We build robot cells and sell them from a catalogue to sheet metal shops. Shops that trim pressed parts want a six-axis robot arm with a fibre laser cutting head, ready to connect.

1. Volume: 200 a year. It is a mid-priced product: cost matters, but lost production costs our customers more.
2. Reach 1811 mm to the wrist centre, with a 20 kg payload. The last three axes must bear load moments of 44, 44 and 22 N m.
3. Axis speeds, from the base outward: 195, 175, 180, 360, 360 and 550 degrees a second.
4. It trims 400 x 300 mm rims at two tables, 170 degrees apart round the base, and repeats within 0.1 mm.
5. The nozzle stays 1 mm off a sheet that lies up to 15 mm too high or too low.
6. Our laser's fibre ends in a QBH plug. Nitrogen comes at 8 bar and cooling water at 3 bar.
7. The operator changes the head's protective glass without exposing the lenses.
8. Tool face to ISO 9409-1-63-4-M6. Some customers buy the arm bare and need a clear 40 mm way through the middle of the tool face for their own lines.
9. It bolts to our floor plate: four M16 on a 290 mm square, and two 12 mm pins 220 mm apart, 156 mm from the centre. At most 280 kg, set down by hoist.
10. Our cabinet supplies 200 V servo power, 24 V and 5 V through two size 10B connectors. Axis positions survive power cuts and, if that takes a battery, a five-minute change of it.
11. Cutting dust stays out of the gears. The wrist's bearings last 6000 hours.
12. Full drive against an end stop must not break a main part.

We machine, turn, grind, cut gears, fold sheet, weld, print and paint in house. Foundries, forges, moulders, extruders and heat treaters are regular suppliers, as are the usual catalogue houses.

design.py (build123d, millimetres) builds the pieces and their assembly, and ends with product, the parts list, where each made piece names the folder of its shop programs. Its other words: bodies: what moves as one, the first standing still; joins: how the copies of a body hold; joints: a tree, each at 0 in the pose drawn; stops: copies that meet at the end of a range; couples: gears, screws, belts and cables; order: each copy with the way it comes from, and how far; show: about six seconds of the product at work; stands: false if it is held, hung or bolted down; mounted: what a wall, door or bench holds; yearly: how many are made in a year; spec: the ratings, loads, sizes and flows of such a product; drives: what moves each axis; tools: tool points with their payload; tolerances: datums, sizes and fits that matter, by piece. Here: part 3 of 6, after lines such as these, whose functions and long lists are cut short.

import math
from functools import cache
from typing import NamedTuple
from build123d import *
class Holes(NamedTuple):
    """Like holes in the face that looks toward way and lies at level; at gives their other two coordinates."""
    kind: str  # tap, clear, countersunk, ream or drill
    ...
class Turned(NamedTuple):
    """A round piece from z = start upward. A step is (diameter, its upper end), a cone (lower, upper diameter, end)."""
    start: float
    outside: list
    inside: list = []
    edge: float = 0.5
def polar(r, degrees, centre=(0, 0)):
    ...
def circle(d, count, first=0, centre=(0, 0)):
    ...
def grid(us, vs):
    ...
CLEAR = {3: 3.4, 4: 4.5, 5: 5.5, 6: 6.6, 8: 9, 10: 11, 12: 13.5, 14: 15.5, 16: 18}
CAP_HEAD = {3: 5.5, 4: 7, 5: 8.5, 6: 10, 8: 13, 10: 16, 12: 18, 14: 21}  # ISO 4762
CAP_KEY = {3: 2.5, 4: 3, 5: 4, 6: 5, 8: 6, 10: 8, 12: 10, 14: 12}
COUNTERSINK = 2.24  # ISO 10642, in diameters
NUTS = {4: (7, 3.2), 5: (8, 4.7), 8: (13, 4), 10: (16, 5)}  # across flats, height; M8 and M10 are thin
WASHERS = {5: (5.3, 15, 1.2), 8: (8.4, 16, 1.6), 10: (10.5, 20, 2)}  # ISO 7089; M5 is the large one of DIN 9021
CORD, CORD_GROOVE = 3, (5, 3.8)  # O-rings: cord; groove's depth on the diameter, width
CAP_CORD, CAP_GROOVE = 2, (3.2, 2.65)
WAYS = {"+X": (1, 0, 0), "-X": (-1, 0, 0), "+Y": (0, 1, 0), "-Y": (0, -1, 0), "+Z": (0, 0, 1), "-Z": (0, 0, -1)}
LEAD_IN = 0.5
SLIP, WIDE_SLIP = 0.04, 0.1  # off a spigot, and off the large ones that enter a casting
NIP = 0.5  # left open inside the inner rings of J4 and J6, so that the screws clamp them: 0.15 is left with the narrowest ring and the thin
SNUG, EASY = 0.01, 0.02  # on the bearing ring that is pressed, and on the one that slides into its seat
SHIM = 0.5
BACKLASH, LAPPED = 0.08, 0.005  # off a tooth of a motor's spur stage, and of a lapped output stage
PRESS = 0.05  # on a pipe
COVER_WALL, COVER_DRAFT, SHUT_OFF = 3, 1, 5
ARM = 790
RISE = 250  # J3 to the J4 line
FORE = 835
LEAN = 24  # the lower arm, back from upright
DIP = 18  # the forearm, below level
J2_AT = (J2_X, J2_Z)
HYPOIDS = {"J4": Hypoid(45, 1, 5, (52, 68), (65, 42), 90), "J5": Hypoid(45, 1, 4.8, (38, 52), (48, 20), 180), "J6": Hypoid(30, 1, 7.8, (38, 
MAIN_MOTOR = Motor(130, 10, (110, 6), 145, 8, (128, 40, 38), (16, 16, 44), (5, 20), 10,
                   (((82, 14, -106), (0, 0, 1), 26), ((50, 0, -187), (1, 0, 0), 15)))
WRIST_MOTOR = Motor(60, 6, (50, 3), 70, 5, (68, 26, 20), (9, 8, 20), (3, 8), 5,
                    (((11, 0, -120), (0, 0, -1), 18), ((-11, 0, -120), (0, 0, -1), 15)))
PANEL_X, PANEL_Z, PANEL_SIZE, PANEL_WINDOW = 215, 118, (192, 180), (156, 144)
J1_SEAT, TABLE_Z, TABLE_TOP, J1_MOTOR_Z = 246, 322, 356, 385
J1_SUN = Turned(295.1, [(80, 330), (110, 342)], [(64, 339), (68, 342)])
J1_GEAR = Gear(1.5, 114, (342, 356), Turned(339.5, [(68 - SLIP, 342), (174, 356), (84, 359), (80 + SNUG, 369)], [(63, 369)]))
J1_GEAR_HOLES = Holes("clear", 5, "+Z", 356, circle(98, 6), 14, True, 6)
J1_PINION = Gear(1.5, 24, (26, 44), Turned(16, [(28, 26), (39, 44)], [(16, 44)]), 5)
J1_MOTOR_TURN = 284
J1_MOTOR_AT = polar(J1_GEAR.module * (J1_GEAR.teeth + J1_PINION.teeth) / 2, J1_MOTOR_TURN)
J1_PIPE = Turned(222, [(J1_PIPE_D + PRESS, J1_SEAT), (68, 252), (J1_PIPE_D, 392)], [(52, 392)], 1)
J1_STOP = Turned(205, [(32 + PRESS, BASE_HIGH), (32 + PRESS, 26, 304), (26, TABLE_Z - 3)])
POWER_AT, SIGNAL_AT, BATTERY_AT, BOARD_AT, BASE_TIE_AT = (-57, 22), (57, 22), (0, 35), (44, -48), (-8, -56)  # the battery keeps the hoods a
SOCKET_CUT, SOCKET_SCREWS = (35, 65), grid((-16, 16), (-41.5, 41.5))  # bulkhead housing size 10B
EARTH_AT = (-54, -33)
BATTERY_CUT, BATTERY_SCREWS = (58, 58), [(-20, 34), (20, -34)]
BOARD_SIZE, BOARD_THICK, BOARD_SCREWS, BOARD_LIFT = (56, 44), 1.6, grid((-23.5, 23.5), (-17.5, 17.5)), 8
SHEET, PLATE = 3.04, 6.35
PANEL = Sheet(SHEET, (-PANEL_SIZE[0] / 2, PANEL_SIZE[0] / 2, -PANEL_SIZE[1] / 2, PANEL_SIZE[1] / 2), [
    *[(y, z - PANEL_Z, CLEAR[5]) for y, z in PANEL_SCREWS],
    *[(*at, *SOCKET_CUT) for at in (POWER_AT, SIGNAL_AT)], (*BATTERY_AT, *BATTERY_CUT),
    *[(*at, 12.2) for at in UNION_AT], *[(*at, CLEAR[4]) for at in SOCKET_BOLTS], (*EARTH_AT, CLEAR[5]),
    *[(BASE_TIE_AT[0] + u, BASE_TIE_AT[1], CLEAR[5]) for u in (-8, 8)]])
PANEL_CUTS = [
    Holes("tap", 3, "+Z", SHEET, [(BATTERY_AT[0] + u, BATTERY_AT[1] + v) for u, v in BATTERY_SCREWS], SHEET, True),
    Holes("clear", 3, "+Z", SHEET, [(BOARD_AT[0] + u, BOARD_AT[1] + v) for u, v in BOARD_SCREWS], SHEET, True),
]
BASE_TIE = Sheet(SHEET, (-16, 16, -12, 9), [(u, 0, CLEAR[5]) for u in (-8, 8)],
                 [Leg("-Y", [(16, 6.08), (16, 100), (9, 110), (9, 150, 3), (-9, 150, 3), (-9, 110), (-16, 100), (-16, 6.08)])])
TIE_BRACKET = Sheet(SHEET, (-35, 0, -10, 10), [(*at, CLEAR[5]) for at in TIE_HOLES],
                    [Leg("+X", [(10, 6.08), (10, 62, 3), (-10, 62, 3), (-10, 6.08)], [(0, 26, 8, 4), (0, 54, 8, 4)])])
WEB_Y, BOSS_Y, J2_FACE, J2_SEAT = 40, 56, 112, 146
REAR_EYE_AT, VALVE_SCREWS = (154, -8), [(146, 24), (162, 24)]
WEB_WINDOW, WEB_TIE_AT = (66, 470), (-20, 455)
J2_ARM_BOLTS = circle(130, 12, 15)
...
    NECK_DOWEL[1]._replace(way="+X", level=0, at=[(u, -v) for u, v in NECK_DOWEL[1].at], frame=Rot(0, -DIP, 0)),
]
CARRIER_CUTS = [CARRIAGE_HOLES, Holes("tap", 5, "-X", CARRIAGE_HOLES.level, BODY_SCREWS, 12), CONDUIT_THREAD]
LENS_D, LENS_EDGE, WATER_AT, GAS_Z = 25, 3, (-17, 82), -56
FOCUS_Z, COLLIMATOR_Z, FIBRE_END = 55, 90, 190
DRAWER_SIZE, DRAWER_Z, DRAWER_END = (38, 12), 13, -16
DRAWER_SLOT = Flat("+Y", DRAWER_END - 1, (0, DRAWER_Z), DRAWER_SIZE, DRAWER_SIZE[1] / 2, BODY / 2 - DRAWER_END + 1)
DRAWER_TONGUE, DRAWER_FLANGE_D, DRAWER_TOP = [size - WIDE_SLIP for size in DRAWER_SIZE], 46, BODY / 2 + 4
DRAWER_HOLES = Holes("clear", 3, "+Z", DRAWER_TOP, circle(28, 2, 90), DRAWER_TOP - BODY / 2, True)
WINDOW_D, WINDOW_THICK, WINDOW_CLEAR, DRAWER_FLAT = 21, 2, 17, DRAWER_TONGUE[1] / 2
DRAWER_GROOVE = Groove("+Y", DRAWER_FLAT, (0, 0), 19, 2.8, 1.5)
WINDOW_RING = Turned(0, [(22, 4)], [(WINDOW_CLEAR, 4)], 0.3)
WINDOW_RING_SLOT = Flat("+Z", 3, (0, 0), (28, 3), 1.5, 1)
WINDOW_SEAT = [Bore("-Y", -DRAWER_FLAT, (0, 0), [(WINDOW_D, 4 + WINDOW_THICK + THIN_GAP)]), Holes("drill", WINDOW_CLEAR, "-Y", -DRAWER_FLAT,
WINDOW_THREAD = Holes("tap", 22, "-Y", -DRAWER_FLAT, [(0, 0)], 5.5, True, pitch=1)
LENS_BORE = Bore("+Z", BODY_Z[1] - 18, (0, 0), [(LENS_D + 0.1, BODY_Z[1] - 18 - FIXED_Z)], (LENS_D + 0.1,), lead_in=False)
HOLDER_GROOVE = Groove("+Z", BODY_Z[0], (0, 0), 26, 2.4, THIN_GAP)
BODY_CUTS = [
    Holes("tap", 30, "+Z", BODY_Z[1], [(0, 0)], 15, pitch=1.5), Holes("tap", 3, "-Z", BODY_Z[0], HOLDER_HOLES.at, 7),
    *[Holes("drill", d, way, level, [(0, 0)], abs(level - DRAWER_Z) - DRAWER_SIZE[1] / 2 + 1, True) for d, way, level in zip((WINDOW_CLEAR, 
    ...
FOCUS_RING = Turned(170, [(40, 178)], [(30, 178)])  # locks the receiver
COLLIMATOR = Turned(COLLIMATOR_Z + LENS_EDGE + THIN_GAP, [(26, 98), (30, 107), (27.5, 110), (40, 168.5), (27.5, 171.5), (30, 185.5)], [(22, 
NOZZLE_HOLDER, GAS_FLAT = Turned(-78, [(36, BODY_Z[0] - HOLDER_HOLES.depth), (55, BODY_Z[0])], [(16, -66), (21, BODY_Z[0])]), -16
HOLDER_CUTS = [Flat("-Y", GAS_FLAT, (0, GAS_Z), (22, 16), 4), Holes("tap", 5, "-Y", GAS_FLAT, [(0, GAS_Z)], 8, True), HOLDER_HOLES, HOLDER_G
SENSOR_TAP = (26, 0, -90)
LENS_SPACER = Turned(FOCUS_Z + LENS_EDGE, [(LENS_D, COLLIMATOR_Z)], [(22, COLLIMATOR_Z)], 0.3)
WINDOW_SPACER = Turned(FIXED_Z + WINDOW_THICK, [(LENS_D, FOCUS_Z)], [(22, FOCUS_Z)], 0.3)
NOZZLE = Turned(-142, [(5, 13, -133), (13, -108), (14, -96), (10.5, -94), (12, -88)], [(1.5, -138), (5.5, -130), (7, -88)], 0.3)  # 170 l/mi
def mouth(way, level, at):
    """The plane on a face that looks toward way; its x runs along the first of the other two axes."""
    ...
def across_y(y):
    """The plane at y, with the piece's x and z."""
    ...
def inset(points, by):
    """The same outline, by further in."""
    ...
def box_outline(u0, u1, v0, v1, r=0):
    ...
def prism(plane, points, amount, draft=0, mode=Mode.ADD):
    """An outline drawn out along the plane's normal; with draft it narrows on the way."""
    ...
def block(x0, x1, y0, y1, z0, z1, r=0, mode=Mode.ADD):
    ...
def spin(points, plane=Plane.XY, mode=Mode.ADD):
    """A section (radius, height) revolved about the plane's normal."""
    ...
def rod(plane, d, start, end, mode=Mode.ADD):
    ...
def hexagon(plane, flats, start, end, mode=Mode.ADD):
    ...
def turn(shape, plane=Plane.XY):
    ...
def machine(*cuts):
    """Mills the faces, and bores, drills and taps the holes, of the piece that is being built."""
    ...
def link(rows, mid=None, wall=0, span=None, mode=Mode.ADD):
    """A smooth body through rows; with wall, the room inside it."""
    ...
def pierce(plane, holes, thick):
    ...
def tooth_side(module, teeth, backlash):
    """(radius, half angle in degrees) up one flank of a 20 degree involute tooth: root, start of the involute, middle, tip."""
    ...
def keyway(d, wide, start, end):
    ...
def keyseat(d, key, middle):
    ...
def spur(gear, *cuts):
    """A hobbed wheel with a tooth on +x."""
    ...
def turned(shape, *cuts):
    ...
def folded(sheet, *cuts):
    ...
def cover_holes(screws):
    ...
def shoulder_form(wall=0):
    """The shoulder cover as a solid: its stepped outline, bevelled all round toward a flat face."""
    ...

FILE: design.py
def shoulder_opening():
    with BuildPart() as opening:
        block(-260, 140, SHOULDER_FACE, SHOULDER_RIM, 300, SHOULDER_SILL)
    return opening.part


def make_shoulder_cover():
    with BuildPart() as cover:
        add(shoulder_form())
        add(shoulder_form(COVER_WALL), mode=Mode.SUBTRACT)
        add(shoulder_opening(), mode=Mode.SUBTRACT)
        machine(*cover_holes(SHOULDER_SCREWS))
    return cover.part


def elbow_form(wall=0):
    with BuildPart() as form:
        prism(across_y(ELBOW_RIM), inset(ELBOW_OUTLINE, wall), ELBOW_RIM - ELBOW_FACE - wall, COVER_DRAFT)
        fillet(form.faces().sort_by(Axis.Y)[0].edges(), ELBOW_EDGE - wall)
        spin([(0, -1), (9, -1), (5, 1), (0, 1)], mouth("-Y", ELBOW_FACE + wall, ELBOW_PIP_AT))  # the gate's pip
    return form.part


def elbow_opening():
    x0, x1, end = ELBOW_NOTCH
    with BuildPart() as opening:
        prism(Plane.XY.offset(60), [(x0 - 6, ELBOW_RIM), (x0, end, 16), (x1, end, 16), (x1 + 6, ELBOW_RIM)], 50)
    return opening.part


def make_elbow_cover():
    with BuildPart() as cover:
        add(elbow_form())
        add(elbow_form(COVER_WALL), mode=Mode.SUBTRACT)
        add(elbow_opening(), mode=Mode.SUBTRACT)
        machine(*cover_holes(ELBOW_SCREWS))
    return cover.part


BELLY_HOLES = [Holes("clear", 4, way, (SKIRT_OUT + COVER_WALL + 0.2) * sum(WAYS[way]), BELLY_SCREWS, COVER_WALL + 1, True) for way in ("-Y", "+Y")]


def belly_form(wall=0):
    with BuildPart() as form:
        link(FOREARM_ROWS, wall=wall)
        block(BEAM_END + 1, BELLY_END - 1, -90, 90, -130, BELLY_RIM, mode=Mode.INTERSECT)
    return form.part


def make_forearm_cover():
    with BuildPart() as cover:
        add(belly_form())
        link(FOREARM_ROWS, wall=COVER_WALL, mode=Mode.SUBTRACT)
        machine(*BELLY_HOLES)
    return cover.part


def hood_form(wall=0):
    """The cable cover as a solid, with its brim; with wall, the room under it."""
    seat = Plane.XY.offset(ARM_CLIP_Z)
    with BuildPart() as form:
        prism(seat, inset(HOOD_OUTLINE, wall), HOOD_TOP - ARM_CLIP_Z + 1, COVER_DRAFT)
        prism(across_y(2 * HOOD_HALF), inset(HOOD_SIDE, wall), 4 * HOOD_HALF, mode=Mode.INTERSECT)
        fillet(form.edges(Select.NEW), HOOD_EDGE - wall)
        if not wall:
            prism(seat, box_outline(HOOD_START - 40, ARM, -HOOD_HALF - HOOD_BRIM, HOOD_HALF + HOOD_BRIM), COVER_WALL)
            rod(mouth("+Z", ARM_CLIP_Z, (ARM, 0)), HOOD_DISC_D, 0, COVER_WALL)
            fillet(form.faces().filter_by(Plane.XY).sort_by(Axis.Z)[1].inner_wires()[0].edges(), COVER_WALL / 2)
        split(bisect_by=Plane((HOOD_START, 0, ARM_CLIP_Z), z_dir=(1, 0, -math.tan(math.radians(SHUT_OFF)))))
    return form.part


def make_arm_cable_cover():
    with BuildPart() as cover:
        add(hood_form())
        add(hood_form(COVER_WALL), mode=Mode.SUBTRACT)
        machine(HOOD_HOLES)
    return cover.part


# ---------------------------------------------------------------- sheet and plate
def make_connector_panel():
    return folded(PANEL, *PANEL_CUTS)


def make_base_tie_bracket():
    return folded(BASE_TIE)


def make_tie_bracket():
    return folded(TIE_BRACKET)


def make_j3_tie_bracket():
    return folded(J3_TIE)


def make_loop_bracket():
    return folded(LOOP_BRACKET)


def make_valve_bracket():
    return folded(VALVE_BRACKET)


def make_motor_guard():
    return folded(GUARD)


def make_fibre_support():
    return blank(FIBRE_SUPPORT, [*[(*at, CLEAR[8]) for at in SHELF_SCREWS], (*FIBRE_CLIP_AT, CLEAR[5]), SPARE_HOLE], SHEET)


def make_coupler_bracket():
    return folded(COUPLER_BRACKET)


def blank(outline, holes, thick):
    with BuildPart() as piece:
        prism(Plane.XY, outline, thick)
        pierce(Plane.XY, holes, thick)
    return piece.part


def make_gearbox_strap():
    return blank(STRAP, [(*at, CLEAR[5]) for at in STRAP_SCREWS] + STRAP_SLOTS, SHEET)


def make_wrist_side_cover():
    return blank(SIDE_COVER, [(*at, CLEAR[4]) for at in SIDE_COVER_SCREWS], GUARD_T)


def clamp_plate(outer, inner, bolts, size):
    with BuildPart() as plate:
        with BuildSketch():
            Circle(outer / 2)
            Circle(inner / 2, mode=Mode.SUBTRACT)
            with Locations(*bolts):
                Circle(CLEAR[size] / 2, mode=Mode.SUBTRACT)
        extrude(amount=PLATE)
    return plate.part


def make_j2_clamp_plate():
    return clamp_plate(160, 96, J2_ARM_BOLTS, 12)


def make_j3_clamp_plate():
    return clamp_plate(121, 72, J3_ARM_BOLTS, 8)


def make_motor_plate():
    with BuildPart() as plate:
        prism(Plane.XY, MOTOR_PLATE, PLATE)
        turn(PLATE_SPIGOT)
        machine(*MOTOR_PLATE_CUTS)
    return plate.part


def make_backup_board():
    with BuildPart() as board:
        with BuildSketch():
            Rectangle(*BOARD_SIZE)
            with Locations(*BOARD_SCREWS):
                Circle(1.6, mode=Mode.SUBTRACT)
        extrude(amount=BOARD_THICK)
    return board.part

# ---------------------------------------------------------------- gears, shafts and caps
def make_j1_centre_gear():
    return spur(J1_GEAR, J1_GEAR_HOLES)


def make_j1_pinion():
    return spur(J1_PINION)


def make_j3_centre_gear():
    return spur(J3_GEAR, J3_GEAR_HOLES)


def make_j3_pinion():
    return spur(J3_PINION)


def make_spur_pinion():
    return spur(SPUR_PINION)


def make_spur_wheel():
    return spur(SPUR_WHEEL)


def make_j6_spur_pinion():
    return spur(J6_SPUR_PINION)


def make_j6_spur_wheel():
    return spur(J6_SPUR_WHEEL)


def make_wrist_shaft():
    return turned(DRIVE_SHAFT, *SHAFT_CUTS)


def make_ring_nut():
    return turned(RING_NUT, RING_NUT_SLOT)


def make_pinion_spacer():
    return turned(PINION_SPACER)


def make_j1_pipe():
    return turned(J1_PIPE)


J3_PIPE = Turned(12, [(J3_PIPE_D - 0.1, J3_SEAT), (J3_PIPE_D + PRESS, UPPER_HUB[4]), (47, 165)], [(34, 165)], 1)


def make_j3_pipe():
    return turned(J3_PIPE)


def make_fibre_guide():
    return turned(FIBRE_GUIDE, GUIDE_SLIT)


def make_j1_stop():
    return turned(J1_STOP)


def make_j2_stop_pin():
    return turned(STOP_PIN)


def make_j4_spindle():
    return turned(SPINDLE, *SPINDLE_CUTS)


def make_j4_front_cap():
    return turned(FRONT_CAP, *FRONT_CAP_CUTS)


def make_j4_rear_cap():
    return turned(REAR_CAP, REAR_CAP_HOLES)


def make_j4_pinion_housing():
    with BuildPart() as housing:
        block(*BLOCK, BLOCK_Z, BLOCK_TOP, 4)
        turn(Turned(BLOCK_TOP - 1, [(NOSE_D - SLIP, NOSE_TOP)]), mouth("+Z", 0, J4_PINION_AT))
        deep, wide = CAP_GROOVE
        spin(box_outline((NOSE_D - deep) / 2, NOSE_D / 2 + 1, NOSE_RING - wide / 2, NOSE_RING + wide / 2), mouth("+Z", 0, J4_PINION_AT), Mode.SUBTRACT)
        machine(*ROLL_SEAT, *BLOCK_CUTS)
    return housing.part


def make_j5_cap():
    return turned(J5_CAP, *J5_CAP_CUTS)


def make_j5_hub():
    return turned(J5_HUB, HUB_THREAD, *J5_HUB_CUTS)


def make_cross_inner_spacer():
    return turned(CROSS_INNER_SPACER)


def make_cross_outer_spacer():
    return turned(CROSS_OUTER_SPACER)


def make_j5_retainer():
    return turned(J5_RETAINER, RETAINER_HOLES)


def make_j6_cap():
    return turned(J6_CAP, *J6_CAP_CUTS)


def make_tool_flange():
    return turned(TOOL_FLANGE, *FLANGE_CUTS, FLANGE_MARK)


# ---------------------------------------------------------------- laser head
def make_tool_adapter():
    return turned(ADAPTER, *ADAPTER_CUTS)


def make_head_bracket():
    with BuildPart() as bracket:
        prism(across_y(BRACKET_WIDE / 2), BRACKET, BRACKET_WIDE)
        machine(*BRACKET_CUTS)
    return bracket.part


def make_head_carrier():
    with BuildPart() as carrier:
        prism(across_y(BRACKET_WIDE / 2), CARRIER, BRACKET_WIDE)
        machine(*CARRIER_CUTS)
    return carrier.part


def head_blank():
    with BuildPart() as body:
        turn(HEAD_BODY)
        block(-BODY / 2, BODY / 2, -BODY / 2, BODY / 2, *BODY_Z, mode=Mode.INTERSECT)
    return body.part


def make_head_body():
    with BuildPart() as body:
        add(head_blank())
        machine(DRAWER_SLOT)
        chamfer(body.edges(Select.LAST).group_by(Axis.Y)[-1], LEAD_IN)
        machine(*BODY_CUTS, LENS_BORE)
    return body.part


def make_collimator_tube():
    return turned(COLLIMATOR)


def make_focus_ring():
    return turned(FOCUS_RING)


def make_window_drawer():
    with BuildPart() as drawer:
        with BuildSketch(Plane.XY.offset(DRAWER_END)):
            SlotOverall(*DRAWER_TONGUE)
        extrude(amount=BODY / 2 - DRAWER_END)
        rod(Plane.XY, DRAWER_FLANGE_D, BODY / 2, DRAWER_TOP)
        machine(DRAWER_HOLES, *WINDOW_SEAT, WINDOW_THREAD, DRAWER_GROOVE)
    return drawer.part


def make_window_ring():
    return turned(WINDOW_RING, WINDOW_RING_SLOT)


def make_nozzle_holder():
    return turned(NOZZLE_HOLDER, *HOLDER_CUTS)


def make_lens_spacer():
    return turned(LENS_SPACER)


def make_window_spacer():
    return turned(WINDOW_SPACER)


def make_nozzle():
    return turned(NOZZLE)


# ---------------------------------------------------------------- bought: motors and reducers
def motor_section(m):
    """The square body, its corners cut back to clear the flange screws."""
    a = m.side / 2
    b = (m.circle / 2 - CAP_HEAD[m.screw] / 2 - 1.5) * math.sqrt(2) - a
    return [(a, -b), (a, b), (b, a), (-b, a), (-a, b), (-a, -b), (-b, -a), (b, -a)]


def socket(spec, reach):
    at, out, d = spec
    rod(Plane(at, z_dir=out), d, -reach, 0)
    rod(Plane(at, z_dir=out), d - 3, -6, 0, Mode.SUBTRACT)
    rod(Plane(at, z_dir=out), d - 6, -6, -0.5)  # contact insert


def ring_groove(d, middle):
    deep, wide = CORD_GROOVE
    spin(box_outline((d - deep) / 2, d / 2 + 1, middle - wide / 2, middle + wide / 2), mode=Mode.SUBTRACT)


def motor_holes(m):
    return Holes("clear", m.screw, "-Z", -m.flange, circle(m.circle, 4, 45), m.flange, True)


@cache
def make_motor_case(m):
    (x, y, z), out, d = m.sockets[0]
    long, journal = m.lengths[0], m.shaft[0] * 1.4 + 0.06
    with BuildPart() as case:
        block(-m.side / 2, m.side / 2, -m.side / 2, m.side / 2, -m.flange, 0, m.side / 8)
        prism(Plane.XY, motor_section(m), -long)
        turn(Turned(-1, [(m.pilot[0] - SLIP, m.pilot[1])]))
        if m.pilot[1] > CORD_GROOVE[1]:
            ring_groove(m.pilot[0], m.pilot[1] / 2)
        if out[2] > 0:  # angled power socket
            block(m.side / 2 - 1, x + d / 2 + 1, y - d / 2 - 1, y + d / 2 + 1, -long, z - 8, 4)
        if z > -long:
            socket(m.sockets[0], 10)
        rod(Plane.XY, 0.85 * m.side, 8 - long, -12, Mode.SUBTRACT)
        rod(Plane.XY, journal, -long, m.pilot[1], Mode.SUBTRACT)
        machine(motor_holes(m))
    return case.part


@cache
def make_motor_stator(m):
    return turned(Turned(8 - m.lengths[0], [(0.85 * m.side, -12)], [(0.5 * m.side + 1, -12)], 1.5))


@cache
def make_motor_brake(m):
    with BuildPart() as brake:
        prism(Plane.XY.offset(-m.lengths[0]), inset(motor_section(m), 1), -m.lengths[1])
        if -sum(m.lengths[:2]) < m.sockets[0][0][2] < -m.lengths[0]:
            socket(m.sockets[0], 10)
        rod(Plane.XY, m.shaft[0] * 1.4 + 1, -sum(m.lengths[:2]), -m.lengths[0], Mode.SUBTRACT)
    return brake.part


@cache
def make_motor_encoder(m):
    top, r = -sum(m.lengths[:2]), 17 + 0.22 * m.side
    with BuildPart() as encoder:
        prism(Plane.XY.offset(top), [(*p, 4) for p in circle(2 * r, 8, 22.5)], -m.lengths[2], 3)
        for spec in m.sockets:
            if spec[0][2] < top:
                socket(spec, 12)
        rod(Plane.XY, m.shaft[0] * 1.4 + 1, top - 8, top, Mode.SUBTRACT)
    return encoder.part


def motor_keyseat(m):
    return keyseat(m.shaft[0], m.key, (m.shaft[1] + m.shaft[2]) / 2)


@cache
def make_motor_rotor(m):
    d, shoulder, end = m.shaft
    shape = Turned(-sum(m.lengths[:2]) - 7, [(1.4 * d, 8.1 - m.lengths[0]), (0.5 * m.side, -12.1), (1.4 * d, shoulder), (d, end - 0.5), (m.nut, end + 8)], [], 0.3)
    return turned(shape, motor_keyseat(m))


def race(r, z, size, mode):
    spin([(r - size, z), (r, z - size), (r + size, z), (r, z + size)], mode=mode)


def make_reducer_case(reducer, *cuts):
    with BuildPart() as case:
        turn(reducer.case)
        for z in reducer.races:  # tracks of the two main bearings
            race(reducer.case.inside[0][0] / 2 - 1, z, 7.1, Mode.SUBTRACT)
        ring_groove(*reducer.seal)
        machine(*cuts)
    return case.part


def make_reducer_carrier(reducer, *cuts):
    with BuildPart() as carrier:  # with its crankshafts and lobed discs
        turn(reducer.carrier)
        for z in reducer.races:
            race(reducer.case.inside[0][0] / 2 - 1, z, 7, Mode.ADD)
        rod(mouth("+Z", 0, reducer.grease), 8, reducer.carrier.start, reducer.carrier.outside[-1][1], Mode.SUBTRACT)  # the grease's way between them
        machine(*cuts)
    return carrier.part


def make_j1_reducer_input():
    return turned(J1_SUN, Holes("tap", 5, "+Z", 342, J1_GEAR_HOLES.at, 12, True))


def make_j2_reducer_input():
    with BuildPart() as gear:
        turn(J2_INPUT)
        keyway(MAIN_MOTOR.shaft[0], MAIN_MOTOR.key[0], *MAIN_MOTOR.shaft[1:])
    return gear.part


def make_j3_reducer_input():
    return turned(J3_SUN, Holes("tap", 4, "-Z", J3_SUN.start, J3_GEAR_HOLES.at, 9, True))


def hypoid_flank(h, radius, way):
    """How far along the pinion's axis a flank lies from the middle of its tooth; way is 1 toward the ring's heel and -1 toward its toe."""
    return way * (h.lead / h.starts / 4 - (radius - HYPOID_D / 2) * math.tan(math.radians(HYPOID_FLANKS[way < 0])))


def hypoid_contact(h, radius, z, way):
    """The angle of the ring's flank that rolls on this flank of the pinion, at a radius and a height over the pitch plane."""
    rise, slope, below = h.lead / math.tau, way * math.tan(math.radians(HYPOID_FLANKS[way < 0])), HYPOID_D / 2 - z

    def angle(aside):
        y = HYPOID_OFFSET + aside
        x = math.sqrt(radius ** 2 - y ** 2)
        advance = x - hypoid_flank(h, math.hypot(aside, below), way) - 2 * way * LAPPED - rise * math.atan2(aside, below)
        return math.degrees(math.atan2(y, x) + advance * h.starts / (rise * h.teeth))

    reach = math.sqrt(max((HYPOID_D / 2 + HYPOID_ROOT) ** 2 - below ** 2, 4))
    return way * min(way * angle(reach * k / 40) for k in range(-40, 41))


def hypoid_teeth(h, plane):
    """The curved teeth of a ring gear, on its pitch plane; the pinion comes in along that plane's x."""
    toe, heel = h.face
    sections = []
    for z in (-HYPOID_ROOT - 0.1, -0.9, -0.2, 0.5, HYPOID_TIP):
        sides = [[(*polar(r, -hypoid_contact(h, r, z, way) - way * 180 / h.teeth), z) for r in (toe + (heel - 0.3 - toe) * k / 4 for k in range(5))] for way in (1, -1)]
        sections.append(Wire([*[Edge.make_spline([Vector(p) for p in side]) for side in sides], *[Edge.make_line(sides[0][k], sides[1][k]) for k in (0, -1)]]))
    tooth = Solid.make_loft(sections)
    add([plane.location * Rot(0, 0, 360 * (k + 0.5) / h.teeth) * tooth for k in range(h.teeth)])


def make_hypoid_pinion(h, ahead, tail, *cuts):
    """Its collar bears on z = 0, and the ring's axis lies so far ahead; tail is what stands out behind the lock nut."""
    (start, end), root, tip = [ahead - by for by in h.span], HYPOID_D / 2 - HYPOID_ROOT, HYPOID_D / 2 + HYPOID_TIP
    radii, step, edges = [root + (tip - root) * k / 8 for k in range(9)], 360 / h.starts, []
    for k in range(h.starts):
        middle = h.facing - 180 / h.wheel + (ahead - start) * 360 / h.lead + k * step
        rise, fall = ([(r, middle - hypoid_flank(h, r, way) * 360 / h.lead) for r in radii] for way in (1, -1))
        edges += [Edge.make_spline([Vector(polar(*p)) for p in side]) for side in (rise, fall)]
        edges += [Edge.make_three_point_arc(polar(r, a), polar(r, (a + b) / 2), polar(r, b)) for r, a, b in ((tip, rise[-1][1], fall[-1][1]), (root, fall[0][1], rise[0][1] + step))]
    with BuildPart() as pinion:
        turn(tail._replace(outside=[*tail.outside, (LOCK_NUT[0], 1 - PAIR), (PINION_BEARING[0] + SNUG, 0), (18, 3), (NEEDLE_BEARING[0], start)]))
        add(Solid.extrude_linear_with_rotation(Pos(0, 0, start) * Face(Wire(edges)), (0, 0, start), (0, 0, end - start), -360 * (end - start) / h.lead))
        machine(*cuts)
    return pinion.part


def make_j4_hypoid_pinion():
    tail = Turned(DRIVE_SHAFT.start - ROLL_DEPTH, [(d, z - ROLL_DEPTH) for d, z in WHEEL_SEAT], [], 0.3)
    return make_hypoid_pinion(HYPOIDS["J4"], RISE - BLOCK_Z - ROLL_DEPTH, tail, SHAFT_KEYSEAT._replace(at=(0, SHAFT_KEYSEAT.at[1] - ROLL_DEPTH)))


def make_wrist_hypoid_pinion(axis):
    tail = Turned(-SHANK_AT - SHANK_LONG, [(SHANK_D + 2 * SNUG, -SHANK_AT)], [], 0.3)
    return make_hypoid_pinion(HYPOIDS[axis], BEAM_END - WRIST_DEPTH, tail, Holes("drill", 3, "+X", SHANK_D, [(0, -SHANK_AT - PIN_BACK)], 2 * SHANK_D, True))


def make_j4_ring_gear():
    with BuildPart() as gear:
        turn(J4_RING)
        hypoid_teeth(HYPOIDS["J4"], Plane((0, 0, J4_PITCH), (0, 1, 0), (0, 0, -1)))
        machine(J4_RING_HOLES, Holes("tap", 6, "+Z", J4_RING_TOP, J4_RING_SCREWS, 14, True))
    return gear.part


def make_j5_ring_gear():
    with BuildPart() as gear:
        turn(J5_RING)
        hypoid_teeth(HYPOIDS["J5"], Plane((0, 0, J5_PITCH), (1, 0, 0), (0, 0, -1)))
        machine(J5_RING_HOLES, J5_RING_DOWEL[1])
    return gear.part


def spline(start, end, mode=Mode.ADD):
    teeth, root, tip = SPLINE
    prism(Plane.XY.offset(start), [polar(d / 2, 360 * (k + f) / teeth) for k in range(teeth) for d, f in ((root, -0.4), (tip, -0.1), (tip, 0.1), (root, 0.4))], end - start, mode=mode)


def make_j6_ring_gear():
    with BuildPart() as gear:
        turn(J6_RING)
        hypoid_teeth(HYPOIDS["J6"], Plane((0, 0, J6_PITCH), (*polar(1, -180 / BEVEL_TEETH[0]), 0), (0, 0, 1)))
        spline(CROSS_END, CROSS_BEARING_Z, Mode.SUBTRACT)
    return gear.part


def bevel_teeth(teeth, mate):
    """Straight bevel teeth about +z, their apex at the origin. Gives the root cone's toe and heel, and the back of the rim."""
    cone, reach = math.atan2(teeth, mate), BEVEL_MODULE * math.hypot(teeth, mate) / 2
    along, outward = Vector(math.sin(cone), 0, math.cos(cone)), Vector(math.cos(cone), 0, -math.sin(cone))
    virtual = teeth / math.cos(cone)
    root, *side = tooth_side(BEVEL_MODULE, virtual, LAPPED)
    side = [polar(r, a, (-BEVEL_MODULE * virtual / 2, 0)) for r, a in [(root[0] - 0.6, root[1]), *side]]
    toe = 1 - BEVEL_FACE / reach
    tooth = Solid.make_loft([Wire.make_polygon([(along * reach + outward * u + Vector(0, v, 0)) * f for u, v in side + [(u, -v) for u, v in side[::-1]]]) for f in (toe, 1)])
    add([Rot(0, 0, 360 * k / teeth) * tooth for k in range(teeth)])
    points = [(along * reach - outward * deep * BEVEL_MODULE) * f for deep, f in ((2.1, toe - 0.01), (1.25, toe - 0.01), (1.25, 1.01), (2.1, 1.01))]
    return [(p.X, p.Z) for p in points]


def make_bevel_pinion():
    r, seat, end = CROSS_BEARING[0] / 2, -CROSS_BEARING_Z, -CROSS_END
    with BuildPart() as gear:
        rim = bevel_teeth(*BEVEL_TEETH)
        spin([(0, rim[0][1]), *rim, (10, rim[-1][1]), (10, -CROSS_TOP), (r, -CROSS_TOP), (r, seat), (5, seat), (5, end + 7.5), (4.5, end + 8), (0, end + 8)])
        spline(seat, end - 0.5)
    return gear.part


def make_bevel_wheel():
    r, seat = WRIST_BORE / 2, J6_BEARING[0] / 2 - SLIP / 2
    with BuildPart() as gear:
        rim = bevel_teeth(*BEVEL_TEETH[::-1])
        spin([(r, RING_BACK), (27, RING_BACK), (27.5, RING_BACK + 1), (27.5, rim[0][1]), *rim, (39, rim[-1][1] + 1), (39, J6_BEARING_AT - SHIM), (seat, J6_BEARING_AT - SHIM), (seat, TOOL_FLANGE.start - NIP), (r, TOOL_FLANGE.start - NIP)])
        machine(Holes("tap", 4, "+Z", TOOL_FLANGE.start, FLANGE_HOLES.at, 11))
    return gear.part


# ---------------------------------------------------------------- bought: bearings, seals and fasteners
@cache
def make_bearing_ring(size, inner, rollers=False):
    """One ring of a ball or roller bearing; the rolling row is drawn as a ridge on the inner ring."""
    d, outside, wide = size
    pitch, row = (d + outside) / 4, min(wide, (outside - d) / 2) / 4
    with BuildPart() as ring:
        turn(Turned(0, [(2 * pitch - 0.5 if inner else outside, wide)], [(d if inner else 2 * pitch + 0.5, wide)], 0.45))
        mode, play = (Mode.ADD, 0) if inner else (Mode.SUBTRACT, 0.05)
        if rollers:
            race(pitch, wide / 2, row + play, mode)
        else:
            with Locations((0, 0, wide / 2)):
                Torus(pitch, row + play, mode=mode)
    return ring.part


@cache
def make_needle_bearing():
    """A drawn cup, as tight as a seat in aluminium asks; its row of needles is drawn as a band between the lips."""
    d, outside, wide = NEEDLE_BEARING
    return turned(Turned(0, [(outside + 4 * SNUG, wide)], [(d + 1, 1.5), (d + EASY, wide - 1.5), (d + 1, wide)], 0.3))


def make_oil_seal(d, outside, wide):
    """DIN 3760; the oil is on its +z side."""
    r, h = d / 2, (outside - d) / 2
    rim = [(0.93, 0), (1, 0.1), (1, 0.9), (0.93, 1), (0.76, 1), (0.72, 0.95), (0.72, 0.28)]
    lip = [(0.3, 0.28), (0.3, 0.6), (0.4, 0.66), (0.36, 0.88), (0.23, 0.95), (0, 0.72), (0.2, 0.28), (0.22, 0)]
    with BuildPart() as seal:
        spin([(r + a * h, b * wide) for a, b in rim] + [(r + a * wide, b * wide) for a, b in lip])
    return seal.part


@cache
def make_cord_ring(inside, cord):
    with BuildPart() as ring:
        Torus((inside + cord) / 2, cord / 2)
    return ring.part


def make_o_ring(spigot):
    return make_cord_ring(spigot - CORD_GROOVE[0], CORD)


def make_cap_ring(bore):
    return make_cord_ring(bore - CAP_GROOVE[0], CAP_CORD)


def make_core_plug():
    return turned(Turned(-7, [(CORE_PLUG_D + 0.2, 0)], [(0, -5.5), (CORE_PLUG_D - 3, 0)], 0.3))


@cache
def make_screw(standard, d, length):
    r, cap = d / 2, CAP_HEAD[d] / 2
    head, key, deep = {
        "ISO4762": ([(r, 0), (cap, 0), (cap, 0.9 * d), (cap - 0.1 * d, d), (0, d)], CAP_KEY[d], 0.55 * d),
        "ISO7380": ([(r, 0), (0.95 * d, 0), (0.95 * d, 0.1 * d), (0.75 * d, 0.36 * d), (0.4 * d, 0.55 * d), (0, 0.55 * d)], 0.5 * d + 0.5, 0.35 * d),
        "ISO10642": ([(r, r - COUNTERSINK * r), (COUNTERSINK * r, 0), (0, 0)], 0.5 * d + 0.5, 0.4 * d)}[standard]
    with BuildPart() as screw:
        spin([(0, -length), (r - 0.5, -length), (r, 0.5 - length), *head])
        hexagon(Plane.XY, key, head[-1][1] - deep, head[-1][1], Mode.SUBTRACT)
    return screw.part


@cache
def make_nut(d):
    with BuildPart() as nut:
        hexagon(Plane.XY, NUTS[d][0], 0, NUTS[d][1])
        rod(Plane.XY, d, 0, NUTS[d][1], Mode.SUBTRACT)
    return nut.part


@cache
def make_washer(d):
    bore, outside, thick = WASHERS[d]
    return turned(Turned(0, [(outside, thick)], [(bore, thick)], 0.2))


@cache
def make_key(wide, length):
    with BuildPart() as key:
        with BuildSketch():
            SlotOverall(length, wide)
        extrude(amount=wide)
        chamfer(key.edges().filter_by(Plane.XY), 0.3)
    return key.part


@cache
def make_pin(d, length, bore=0):
    return turned(Turned(0, [(d, length)], [(bore, length)], 0.3))


@cache
def make_diamond_pin(d, length):
    """Its upper half is relieved along x, so that it only clocks a piece that a spigot or a round dowel centres."""
    with BuildPart() as pin:
        add(make_pin(d - SLIP, length))
        rod(Plane.XY, d, 1, length / 2)
        for side in (-1, 1):
            prism(Plane.XY.offset(length / 2), [(side * d * u, d * v) for u, v in ((0.15, -0.5), (0.38, 0), (0.15, 0.5), (1, 0.5), (1, -0.5))], length / 2, mode=Mode.SUBTRACT)
    return pin.part


@cache
def make_shim(bore, outside):
    with BuildPart() as shim:
        rod(Plane.XY, outside - WIDE_SLIP, 0, SHIM)
        rod(Plane.XY, bore + WIDE_SLIP, 0, SHIM, Mode.SUBTRACT)
    return shim.part


def make_j5_hub_shim():
    with BuildPart() as shim:
        add(make_shim(*SHIMS["J5 hub shim"]))
        pierce(Plane.XY, [(*at, CLEAR[6]) for at in J5_RING_HOLES.at + J5_RING_DOWEL[0].at], SHIM)
    return shim.part


@cache
def make_lock_nut():
    d, outside, high = LOCK_NUT
    with BuildPart() as nut:  # DIN 981
        turn(Turned(0, [(17, 1), (outside, high)], [(d, high)], 0.3))
        with PolarLocations(outside / 2, 4):
            Box(3.6, 3, 2 * high, mode=Mode.SUBTRACT)
    return nut.part


@cache
def make_shaft_circlip(groove=9.6, thick=1, wide=1.8, lug=3.3, hole=1.5, gap=2.4):
    r, across = groove / 2, gap / 2 + hole
    with BuildPart() as ring:  # DIN 471
        with BuildSketch() as flat:
            with Locations((0, 0.2 * wide)):
                Circle(r + 0.8 * wide)
            with Locations(*grid((-across, across), [-0.6 * r])):
                Rectangle(2 * hole, r + lug, align=(Align.CENTER, Align.MAX))
            Circle(r + lug, mode=Mode.INTERSECT)
            Circle(r, mode=Mode.SUBTRACT)
            Rectangle(gap, r + 2 * lug, align=(Align.CENTER, Align.MAX), mode=Mode.SUBTRACT)
            fillet(flat.vertices(), 0.15 * wide)
            with Locations(*grid((-across, across), [-math.sqrt((r + lug - hole) ** 2 - across ** 2)])):
                Circle(hole / 2, mode=Mode.SUBTRACT)
        extrude(amount=thick)
    return ring.part


@cache
def make_eye_bolt():
    with BuildPart() as bolt:  # DIN 580 M10
        spin([(0, -17), (4, -17), (5, -16), (5, 0), (12.5, 0), (12.5, 3.5), (3, 8), (0, 8)])
        with Locations(Location((0, 0, 23), (90, 0, 0))):
            Torus(17.5, 5)
    return bolt.part


def make_stop_buffer():
    return turned(STOP_SLEEVE)


def hex_part(shape, flats, start, end):
    with BuildPart() as part:
        hexagon(Plane.XY, flats, start, end)
        rod(Plane.XY, 0.8 * flats, start, end, Mode.SUBTRACT)
        turn(shape)
    return part.part


def make_grease_nipple():
    return hex_part(Turned(-5.5, [(6, 3), (5, 6), (6.5, 8), (6.5, 3, 10.5)], [(2.5, 3), (0, 10.5)], 0.3), 7, 0, 3)


@cache
def make_sight_glass():
    return hex_part(Turned(-9, [(20, 0), (23, 7)], [(15, 3), (0, 5), (15, 7)]), 24, 0, 6)


@cache
def make_screw_plug(d):
    with BuildPart() as plug:  # DIN 906
        turn(Turned(-8, [(d, 0)]))
        hexagon(Plane.XY, d / 2, -4, 0, Mode.SUBTRACT)
    return plug.part


FITTING_HIGH = 19


@cache
def make_push_in_fitting():
    return hex_part(Turned(-4, [(5, 0), (11.6, 16.5), (10, FITTING_HIGH)], [(2.5, 2), (6.2, FITTING_HIGH)], 0.3), 12, 0, 4)


@cache
def make_bulkhead_union():
    return hex_part(Turned(-20, [(10, -16), (12, 0), (14, 12), (10, 15)], [(6.2, -4), (4, -1), (6.2, 15)], 0.3), 16, 0, 5)


PORT_TOP = 10

@cache
def make_bulkhead_connector():
    """The hose plugs in below, and a valve or a fitting screws into the M5 port on top."""
    return hex_part(Turned(-20, [(10, -16), (12, 0), (14, PORT_TOP)], [(6.2, -4), (4, PORT_TOP - 5), (5, PORT_TOP)], 0.3), 16, 0, 5)


@cache
def make_union_nut():
    return hex_part(Turned(0, [(14, 4)], [(12, 4)], 0.3), 16, 0, 4)


@cache
def make_pipe_bush(bore):
    """Its rounded lip lies on the pipe's end, z = 0, and keeps the cables off the steel."""
    r, seat = bore / 2 - 1.5, bore / 2 + PRESS
    with BuildPart() as bush:
        spin([(r, -14, 0.5), (seat - 0.5, -14), (seat, -12), (seat, 0), (r + 4.5, 0), (r + 4.5, 3.5, 1), (r, 3.5, 3)])
    return bush.part


CLIP_BAND, CLIP_LEGS = 2.3, 1.8


@cache
def make_p_clip(d):
    """The bundle runs along y; the screw is at the origin."""
    reach, r = d / 2 + CLIP_REACH, d / 2 + CLIP_BAND
    with BuildPart() as clip:
        block(-reach, 6, -6, 6, 0, CLIP_LEGS, 2)
        rod(mouth("+Y", 0, (-reach, r + 0.1)), 2 * r, -7, 7)
        rod(mouth("+Y", 0, (-reach, r + 0.1)), d, -7, 7, Mode.SUBTRACT)
        rod(Plane.XY, 5.3, 0, CLIP_LEGS, Mode.SUBTRACT)
    return clip.part


# ---------------------------------------------------------------- bought: electrics, valve and optics
@cache
def make_panel_socket():
    wide, high = (v / 2 - 0.4 for v in SOCKET_CUT)
    with BuildPart() as housing:
        block(-21.5, 21.5, -46.5, 46.5, 0, 4, 4)
        block(-19.5, 19.5, -36.5, 36.5, 4, 27, 4)
        block(-wide, wide, -high, high, -14, 0, 3)  # contact insert
        block(-17, 17, -32, 32, 12, 27, 2, Mode.SUBTRACT)
        for y in (-16, 16):  # pins of the locking lever
            for x0 in (-22.5, 18.5):
                rod(mouth("+X", 0, (y, 18)), 7, x0, x0 + 4)
        machine(Holes("clear", 4, "+Z", 4, SOCKET_SCREWS, 4, True))
    return housing.part


BATTERY_DEEP = 56


def make_battery_case():
    half = BATTERY_CUT[0] / 2 - 0.4
    with BuildPart() as case:
        block(-33, 33, -39, 39, 0, 4, 4)
        block(-half, half, -half, half, -BATTERY_DEEP, 9, 8)
        machine(Holes("clear", 3, "+Z", 4, BATTERY_SCREWS, 4, True))
    return case.part


@cache
def make_standoff():
    with BuildPart() as post:
        hexagon(Plane.XY, 5.5, 0, BOARD_LIFT)
        rod(Plane.XY, 3, 0, BOARD_LIFT, Mode.SUBTRACT)
    return post.part


VALVE_PORTS = [("-Y", -17, (0, 11)), ("+Y", 17, (0, 11))]
COIL_Z, YOKE_T, COIL_LEAD = (24, 86), 2, (0, -20, 72)
COIL_NUT_Z = (COIL_Z[1] + YOKE_T, COIL_Z[1] + YOKE_T + 4)


def make_gas_valve():
    with BuildPart() as valve:
        block(-18, 18, -11, 11, 0, 10, 5)
        rod(Plane.XY, 26, 0, COIL_Z[0] - YOKE_T)
        for port in VALVE_PORTS:
            hexagon(mouth(*port), 17, -17, 0)
        rod(Plane.XY, 10, COIL_Z[0] - YOKE_T, COIL_Z[1] + 8)  # the plunger's tube
        rod(mouth(*VALVE_PORTS[0]), 5, -34, 0, Mode.SUBTRACT)
        machine(Holes("tap", 4, "-Z", 0, VALVE_HOLES, 7))
    return valve.part


def make_valve_coil():
    x, y, z = COIL_LEAD
    with BuildPart() as coil:
        block(-17, 19, -15, 15, *COIL_Z, 5)
        prism(across_y(-14), box_outline(-10, 12, COIL_Z[0] + 6, COIL_Z[1] - 5, 3), 1, mode=Mode.SUBTRACT)
        spin([(0, -6), (7, -6), (7, -3), (4, 0), (0, 0)], mouth("-Y", y, (x, z)))  # the leads' grommet
        rod(Plane.XY, 10, *COIL_Z, Mode.SUBTRACT)
    return coil.part


def make_valve_yoke():
    low, high = COIL_Z
    with BuildPart() as yoke:
        prism(across_y(14), [(18, low - YOKE_T), (18, low), (-17, low), (-17, high), (18, high), (18, high + YOKE_T), (-17 - YOKE_T, high + YOKE_T, 3), (-17 - YOKE_T, low - YOKE_T, 3)], 28)
        rod(Plane.XY, 10, low - YOKE_T, high + YOKE_T, Mode.SUBTRACT)
    return yoke.part


def make_valve_nut():
    """It clamps the yoke and the coil on the valve's body."""
    with BuildPart() as nut:
        hexagon(Plane.XY, 14, *COIL_NUT_Z)
        rod(Plane.XY, 10, *COIL_NUT_Z, Mode.SUBTRACT)
    return nut.part


TAP_Z, TAP_REACH, TAP_THREAD = 25, 20, (5, 11)  # an angle valve's outlet, over the bracket and from its axis; its spindle's thread


def make_angle_valve(spindle):
    """It screws into a bulkhead connector; the hose leaves toward -x, and the spindle stands out toward spindle."""
    outlet, neck = Plane((0, 0, TAP_Z), z_dir=WAYS["-X"]), Plane((0, 0, TAP_Z), z_dir=WAYS[spindle])
    with BuildPart() as valve:
        turn(Turned(PORT_TOP - 4, [(5, PORT_TOP), (12, PORT_TOP + 4), (15, TAP_Z + 8)]))
        turn(Turned(0, [(12.5, TAP_REACH - 3), (10, TAP_REACH)]), outlet)
        turn(Turned(0, [(11, TAP_THREAD[1])]), neck)
        rod(Plane.XY, 2.5, 0, TAP_Z, Mode.SUBTRACT)
        rod(outlet, 6.2, -3, TAP_REACH, Mode.SUBTRACT)
        rod(neck, 5, TAP_THREAD[0] - 1, TAP_THREAD[1], Mode.SUBTRACT)
    return valve.part


def make_valve_knob(spindle):
    neck = Plane((0, 0, TAP_Z), z_dir=WAYS[spindle])
    with BuildPart() as knob:
        turn(Turned(12, [(17, 20)], [], 1.5), neck)
        pierce(neck.offset(12), [(*at, 2.4) for at in circle(18, 12)], 8)
        rod(neck, 5, TAP_THREAD[0], 12)
    return knob.part


def make_blanking_grommet():
    return turned(Turned(-SHEET - 2, [(SPARE_HOLE[2] + 2, -SHEET), (SPARE_HOLE[2], 0), (SPARE_HOLE[2] + 6, 3)], [(0, 1), (SPARE_HOLE[2] - 6, 3)]))


def carriage_section(play=0):
    """The carriage between the rail's walls; its two rows of balls are drawn as ridges."""
    side = [(MAST_BACK - 7 + play, 16 + play), (MAST_X + 3, 16 + play), (MAST_X + 1, 18 + play), (MAST_X - 1, 16 + play), (CARRIAGE_FACE, 16 + play)]
    return side + [(x, -y) for x, y in side[::-1]]


def make_height_slide():
    (low, high), half, axis = RAIL_Z, BRACKET_WIDE / 2, Plane((MAST_X, 0, 0))
    with BuildPart() as slide:
        block(MAST_BACK - 17, MAST_BACK, -half, half, low, high, 1)  # rail
        prism(Plane.XY.offset(low), carriage_section(0.05), high - low, mode=Mode.SUBTRACT)
        for z in (low - 12, high):  # bearing blocks
            block(CARRIAGE_FACE + 2, MAST_BACK, -half, half, z, z + 12, 3)
        block(MAST_X - 12, MAST_BACK, -21, 21, high + 12, SLIDE_MOTOR_Z - 6, 3)  # coupling housing
        prism(across_y(half), box_outline(MAST_X - 8, MAST_X + 8, high + 17, SLIDE_MOTOR_Z - 11, 3), BRACKET_WIDE, mode=Mode.SUBTRACT)
        block(MAST_X - 20, MAST_X + 20, -21, 21, SLIDE_MOTOR_Z - 6, SLIDE_MOTOR_Z, 4)
        rod(axis, 8.1, low - 8, SLIDE_MOTOR_Z, Mode.SUBTRACT)
        machine(RAIL_THREADS, AMPLIFIER_THREADS)
    return slide.part


def make_slide_spindle():
    low, high = RAIL_Z
    with BuildPart() as screw:  # with its coupling
        turn(Turned(low - 7, [(8, high + 19), (15, SLIDE_MOTOR_Z - 13), (8, SLIDE_MOTOR_Z)]), Plane((MAST_X, 0, 0)))
    return screw.part


def make_slide_motor():
    cap = MAST_TOP - 20
    with BuildPart() as motor:
        block(MAST_X - 20, MAST_X + 20, -20, 20, SLIDE_MOTOR_Z, SLIDE_MOTOR_Z + 16, 4)
        prism(Plane((MAST_X, 0, SLIDE_MOTOR_Z + 16)), [(*p, 3) for p in circle(39, 8, 22.5)], cap - SLIDE_MOTOR_Z - 16)
        prism(Plane.XY.offset(cap), box_outline(MAST_X - 21, MAST_X + 21, -20, 20, 6), MAST_TOP - cap, 3)  # encoder and drive
        socket(SLIDE_SOCKET, 7)
    return motor.part


def make_slide_carriage():
    with BuildPart() as carriage:
        prism(Plane.XY.offset(CARRIAGE_Z - CARRIAGE_LONG / 2), carriage_section(), CARRIAGE_LONG)
        rod(Plane((MAST_X, 0, 0)), 8.1, *RAIL_Z, Mode.SUBTRACT)
        machine(CARRIAGE_THREADS)
    return carriage.part


def make_height_amplifier():
    wide, high, deep = AMPLIFIER_SIZE
    with BuildPart() as box:
        block(-wide / 2, wide / 2, -high / 2, high / 2, 0, deep, 2.5)
        chamfer(box.faces().sort_by(Axis.Z)[-1].edges(), 1)
        for spec in AMPLIFIER_SOCKETS:
            socket(spec, 7)
        machine(Holes("clear", 3, "+Z", deep, AMPLIFIER_SCREWS, deep, True))
    return box.part


def make_lens(crown):
    """Plano-convex, with a flat land; the crown is on +z."""
    with BuildPart() as lens:
        with BuildSketch(Plane.XZ):
            with BuildLine():
                Polyline((0, crown), (0, -LENS_EDGE), (LENS_D / 2, -LENS_EDGE), (LENS_D / 2, 0), (10.5, 0))
                TangentArc((0, crown), (10.5, 0), tangent=(1, 0))
            make_face()
        revolve(axis=Axis.Z)
    return lens.part


def make_protective_window():
    return turned(Turned(-WINDOW_THICK, [(WINDOW_D - 0.1, 0)], [], 0.3))


def make_fixed_window():
    return turned(Turned(0, [(LENS_D, WINDOW_THICK)], [], 0.3))


def make_nozzle_insulator():
    with BuildPart() as ring:
        turn(Turned(-96, [(22, -84), (40, NOZZLE_HOLDER.start), (16, -70)], [(12, -86), (10.5, -70)], 0.3))
        turn(Turned(-17, [(7, -9), (10, 0)]), Plane(SENSOR_TAP, z_dir=WAYS["+X"]))
    return ring.part


def make_fibre_receiver():
    return turned(Turned(178, [(40, 197), (66, 208), (66, 56, 222), (56, 34, 232)], [(30, 187), (12, FIBRE_END), (16, 232)], 1))


FIBRE_PLUG_TOP, PORT_LONG = 338, 26
PLUG_PORTS = [Plane((0, 0, 282), (0, 1, 0), (side, 0, 1.2)) for side in (1, -1)]


def make_fibre_plug():
    with BuildPart() as plug:  # QBH
        turn(Turned(FIBRE_END, [(16, 232), (19, 300), (19, 13, 312), (13, FIBRE_PLUG_TOP)]))
        for port in PLUG_PORTS:
            rod(port, 9, 0, PORT_LONG)
    return plug.part


# ---------------------------------------------------------------- places
def on(way, level, at=(0, 0)):
    return mouth(way, level, at).location


def up(z):
    return Pos(0, 0, z)


def seats(frame, holes, lift=0):
    """Where the heads of the screws in these holes bear."""
    return [frame * on(holes.way, holes.level, at) * up(lift - holes.sink) for at in holes.at]


def clip_eye(d, y=0):
    return -d / 2 - CLIP_REACH, y, d / 2 + CLIP_BAND + 0.1


def pipe_ends(pipe):
    return on("-Z", pipe.start), on("+Z", pipe.outside[-1][-1])


def half_tooth(gear):
    return Rot(0, 0, 180 / gear.teeth)


FLOOR = Location()
FLIP = Rot(180, 0, 0)
AT_J2 = on("+Y", 0, J2_AT)
AT_ARM = AT_J2 * Rot(0, 0, LEAN - 90)
AT_J3_CARRIER = AT_ARM * Pos(ARM, 0, 0)
AT_ELBOW = Pos(AT_J3_CARRIER.position) * Rot(0, -DIP, 0)
AT_J3 = AT_ELBOW * on("+Y", 0)
AT_J4 = AT_ELBOW * on("-X", 0, J4_AT)
AT_WRIST = AT_ELBOW * Pos(-FORE, 0, RISE)
AT_J6 = AT_WRIST * on("-X", 0)
AT_CROSS = AT_WRIST * Rot(0, 0, 180 / BEVEL_TEETH[0])
CROSS_BEARINGS = [AT_WRIST * up(z) for z in (CROSS_TOP - CROSS_BEARING[2], CROSS_BEARING_Z)]
AT_CROSS_SPACERS = CROSS_BEARINGS[1] * up(CROSS_BEARING[2])
AT_TOOL = AT_WRIST * Pos(-ADAPTER_END, 0, 0) * Rot(0, DIP, 0)
AT_HEAD = AT_TOOL * Pos(HEAD_X, 0, 0)
AT_DRAWER = AT_HEAD * on("+Y", 0, (0, DRAWER_Z))
AT_WINDOW = AT_DRAWER * on("-Y", WINDOW_RING.outside[0][1] - DRAWER_FLAT)
AT_COUPLERS = [AT_ELBOW * Pos(*at, COUPLER_Z) for at in COUPLERS_AT]
AT_TAPS = [union * Rot(0, 0, angle) for union, angle in zip(AT_COUPLERS, (0, 32))]
AT_PANEL = on("+X", PANEL_X, (0, PANEL_Z))
AT_BOARD = AT_PANEL * Pos(*BOARD_AT, -BOARD_LIFT) * FLIP
AT_EARTH, EARTH_NUTS = AT_PANEL * Pos(*EARTH_AT) * FLIP, (0, NUTS[5][1] + 1)  # the ring terminal lies between the nuts
AT_BASE_TIE = AT_PANEL * Pos(*BASE_TIE_AT) * FLIP
AT_GUARD = AT_ELBOW * Plane((BLOCK[0] + GUARD_T, GUARD_Y, GUARD_TOP), (0, 0, -1), (0, 1, 0)).location
AT_VALVE_BRACKET = Pos(*VALVE_SCREWS[0], TABLE_TOP)
AT_VALVE = AT_VALVE_BRACKET * Pos(VALVE_X, 0, PLATE)
AT_AMPLIFIER = AT_TOOL * on("-Y", -BRACKET_WIDE / 2, AMPLIFIER_AT)
AT_FIBRE_SUPPORT = AT_ELBOW * on("-Y", SHELF_Y - SUPPORT_POST[1])
AT_J1_GEAR = Rot(0, 0, J1_MOTOR_TURN) * half_tooth(J1_GEAR)
AT_J3_GEAR = AT_J3 * half_tooth(J3_GEAR)
MAIN_MOTORS = [Plane((*J1_MOTOR_AT, J1_MOTOR_Z), (0, 1, 0), (0, 0, -1)).location, AT_J2 * up(WEB_Y - 1) * Rot(0, 0, 90)]
MAIN_ROTORS = [MAIN_MOTORS[0] * Rot(0, 0, 270 - J1_MOTOR_TURN), MAIN_MOTORS[1]]
AT_J3_MOTOR = AT_ELBOW * on("+Y", J3_MOTOR_Y, J3_MOTOR_AT) * Rot(0, 0, -90)
DRIVES = [AT_ELBOW * Plane((*J4_MOTOR_AT, BLOCK_Z), (0, 1, 0), (0, 0, 1)).location,
          *[AT_WRIST * Plane((BEAM_END, y, z + SPUR_GAP), (0, 0, -1), (-1, 0, 0)).location for y, z in (J5_SHAFT_AT, J6_SHAFT_AT)]]
SMALL_MOTORS = [drive * up(-PLATE) for drive in DRIVES]
SHAFTS = [drive * Pos(SPUR_GAP, 0, 0) * half_tooth(wheel) for drive, wheel in zip(DRIVES, (SPUR_WHEEL, SPUR_WHEEL, J6_SPUR_WHEEL))]
PINIONS = [shaft * up(deep) for shaft, deep in zip(SHAFTS, (ROLL_DEPTH, WRIST_DEPTH, WRIST_DEPTH))]
PINION_BEARINGS = [pinion * up(-k * PINION_BEARING[2]) for pinion in PINIONS for k in (1, 2)]
SHAFT_BEARINGS = [shaft * up(REAR_BEARING) for shaft in SHAFTS[1:]]
J1_GEAR_BEARING, J3_GEAR_BEARING = (80, 100, 10), (50, 65, 7)
SEALS = {"J1 oil seal": (60, 75, 8), "J3 oil seal": (40, 55, 7), "J4 front seal": (110, 130, 12), "J4 rear seal": (60, 80, 8), "J5 oil seal": (70, 85, 7), "J6 oil seal": (80, 95, 8),
         "J6 rear seal": (55, 63, 5)}
CAP_RINGS = {"J4 front": J4_BEARING[1], "J4 rear": REAR_CAP_D, "Nose": NOSE_D, "J5 cap": SUMP_D}
THIN_RINGS = {"Lens": 22, "Window": 18, "Holder": HOLDER_GROOVE.inside, "Hub": HUB_GROOVE.inside, "Small motor": WRIST_MOTOR.pilot[0]}
TIE_BRACKETS = [on("-Y", WEB_Y, WEB_TIE_AT), AT_ELBOW * Pos(*SHELF_TIE_AT, SHELF_Z) * Rot(0, 0, -90)]
STOP_PINS = [AT_ARM * on("-Z", BUFFER_Z, BUFFER_AT), AT_ELBOW * on("+Y", J3_STOP_Y, J3_STOP_AT)]
AT_J3_TIE = AT_ELBOW * on("-Y", J3_MOTOR_Y)
AT_ARM_EARTH = AT_ARM * Pos(*ARM_EARTH_AT, ARM_CLIP_Z)
BUSHES = {"Wide pipe bush": J1_PIPE.inside[0][0], "J3 pipe bush": J3_PIPE.inside[0][0]}
ARM_CLIP_PLACES = [AT_ARM * Pos(x, ARM_CLIP_D / 2 + CLIP_REACH, ARM_CLIP_Z) * Rot(0, 0, 90) for x in ARM_CLIPS]
AT_ELBOW_CLIP = AT_ELBOW * on("+Y", GEARBOX_HALF, ELBOW_CLIP_AT) * Rot(0, 0, -130)
AT_FIBRE_CLIP = AT_FIBRE_SUPPORT * Pos(*FIBRE_CLIP_AT, SHEET) * Rot(0, 0, -115)
CONDUIT_CLIPS = [AT_WRIST * Pos(*MOUTH_CLIP_AT, MOUTH_CLIP_Z) * Rot(0, 0, 98), AT_TOOL * CONDUIT_THREAD.frame * on("-Z", 0, CONDUIT_THREAD.at[0]) * Rot(0, 0, -65)]
FITTINGS = [AT_HEAD * on("-Y", -BODY / 2, WATER_AT), AT_HEAD * on("+Y", BODY / 2, WATER_AT), AT_HEAD * on("-Y", GAS_FLAT, (0, GAS_Z)),
            *[AT_VALVE * on(*port) for port in VALVE_PORTS], AT_COUPLERS[2] * up(PORT_TOP)]
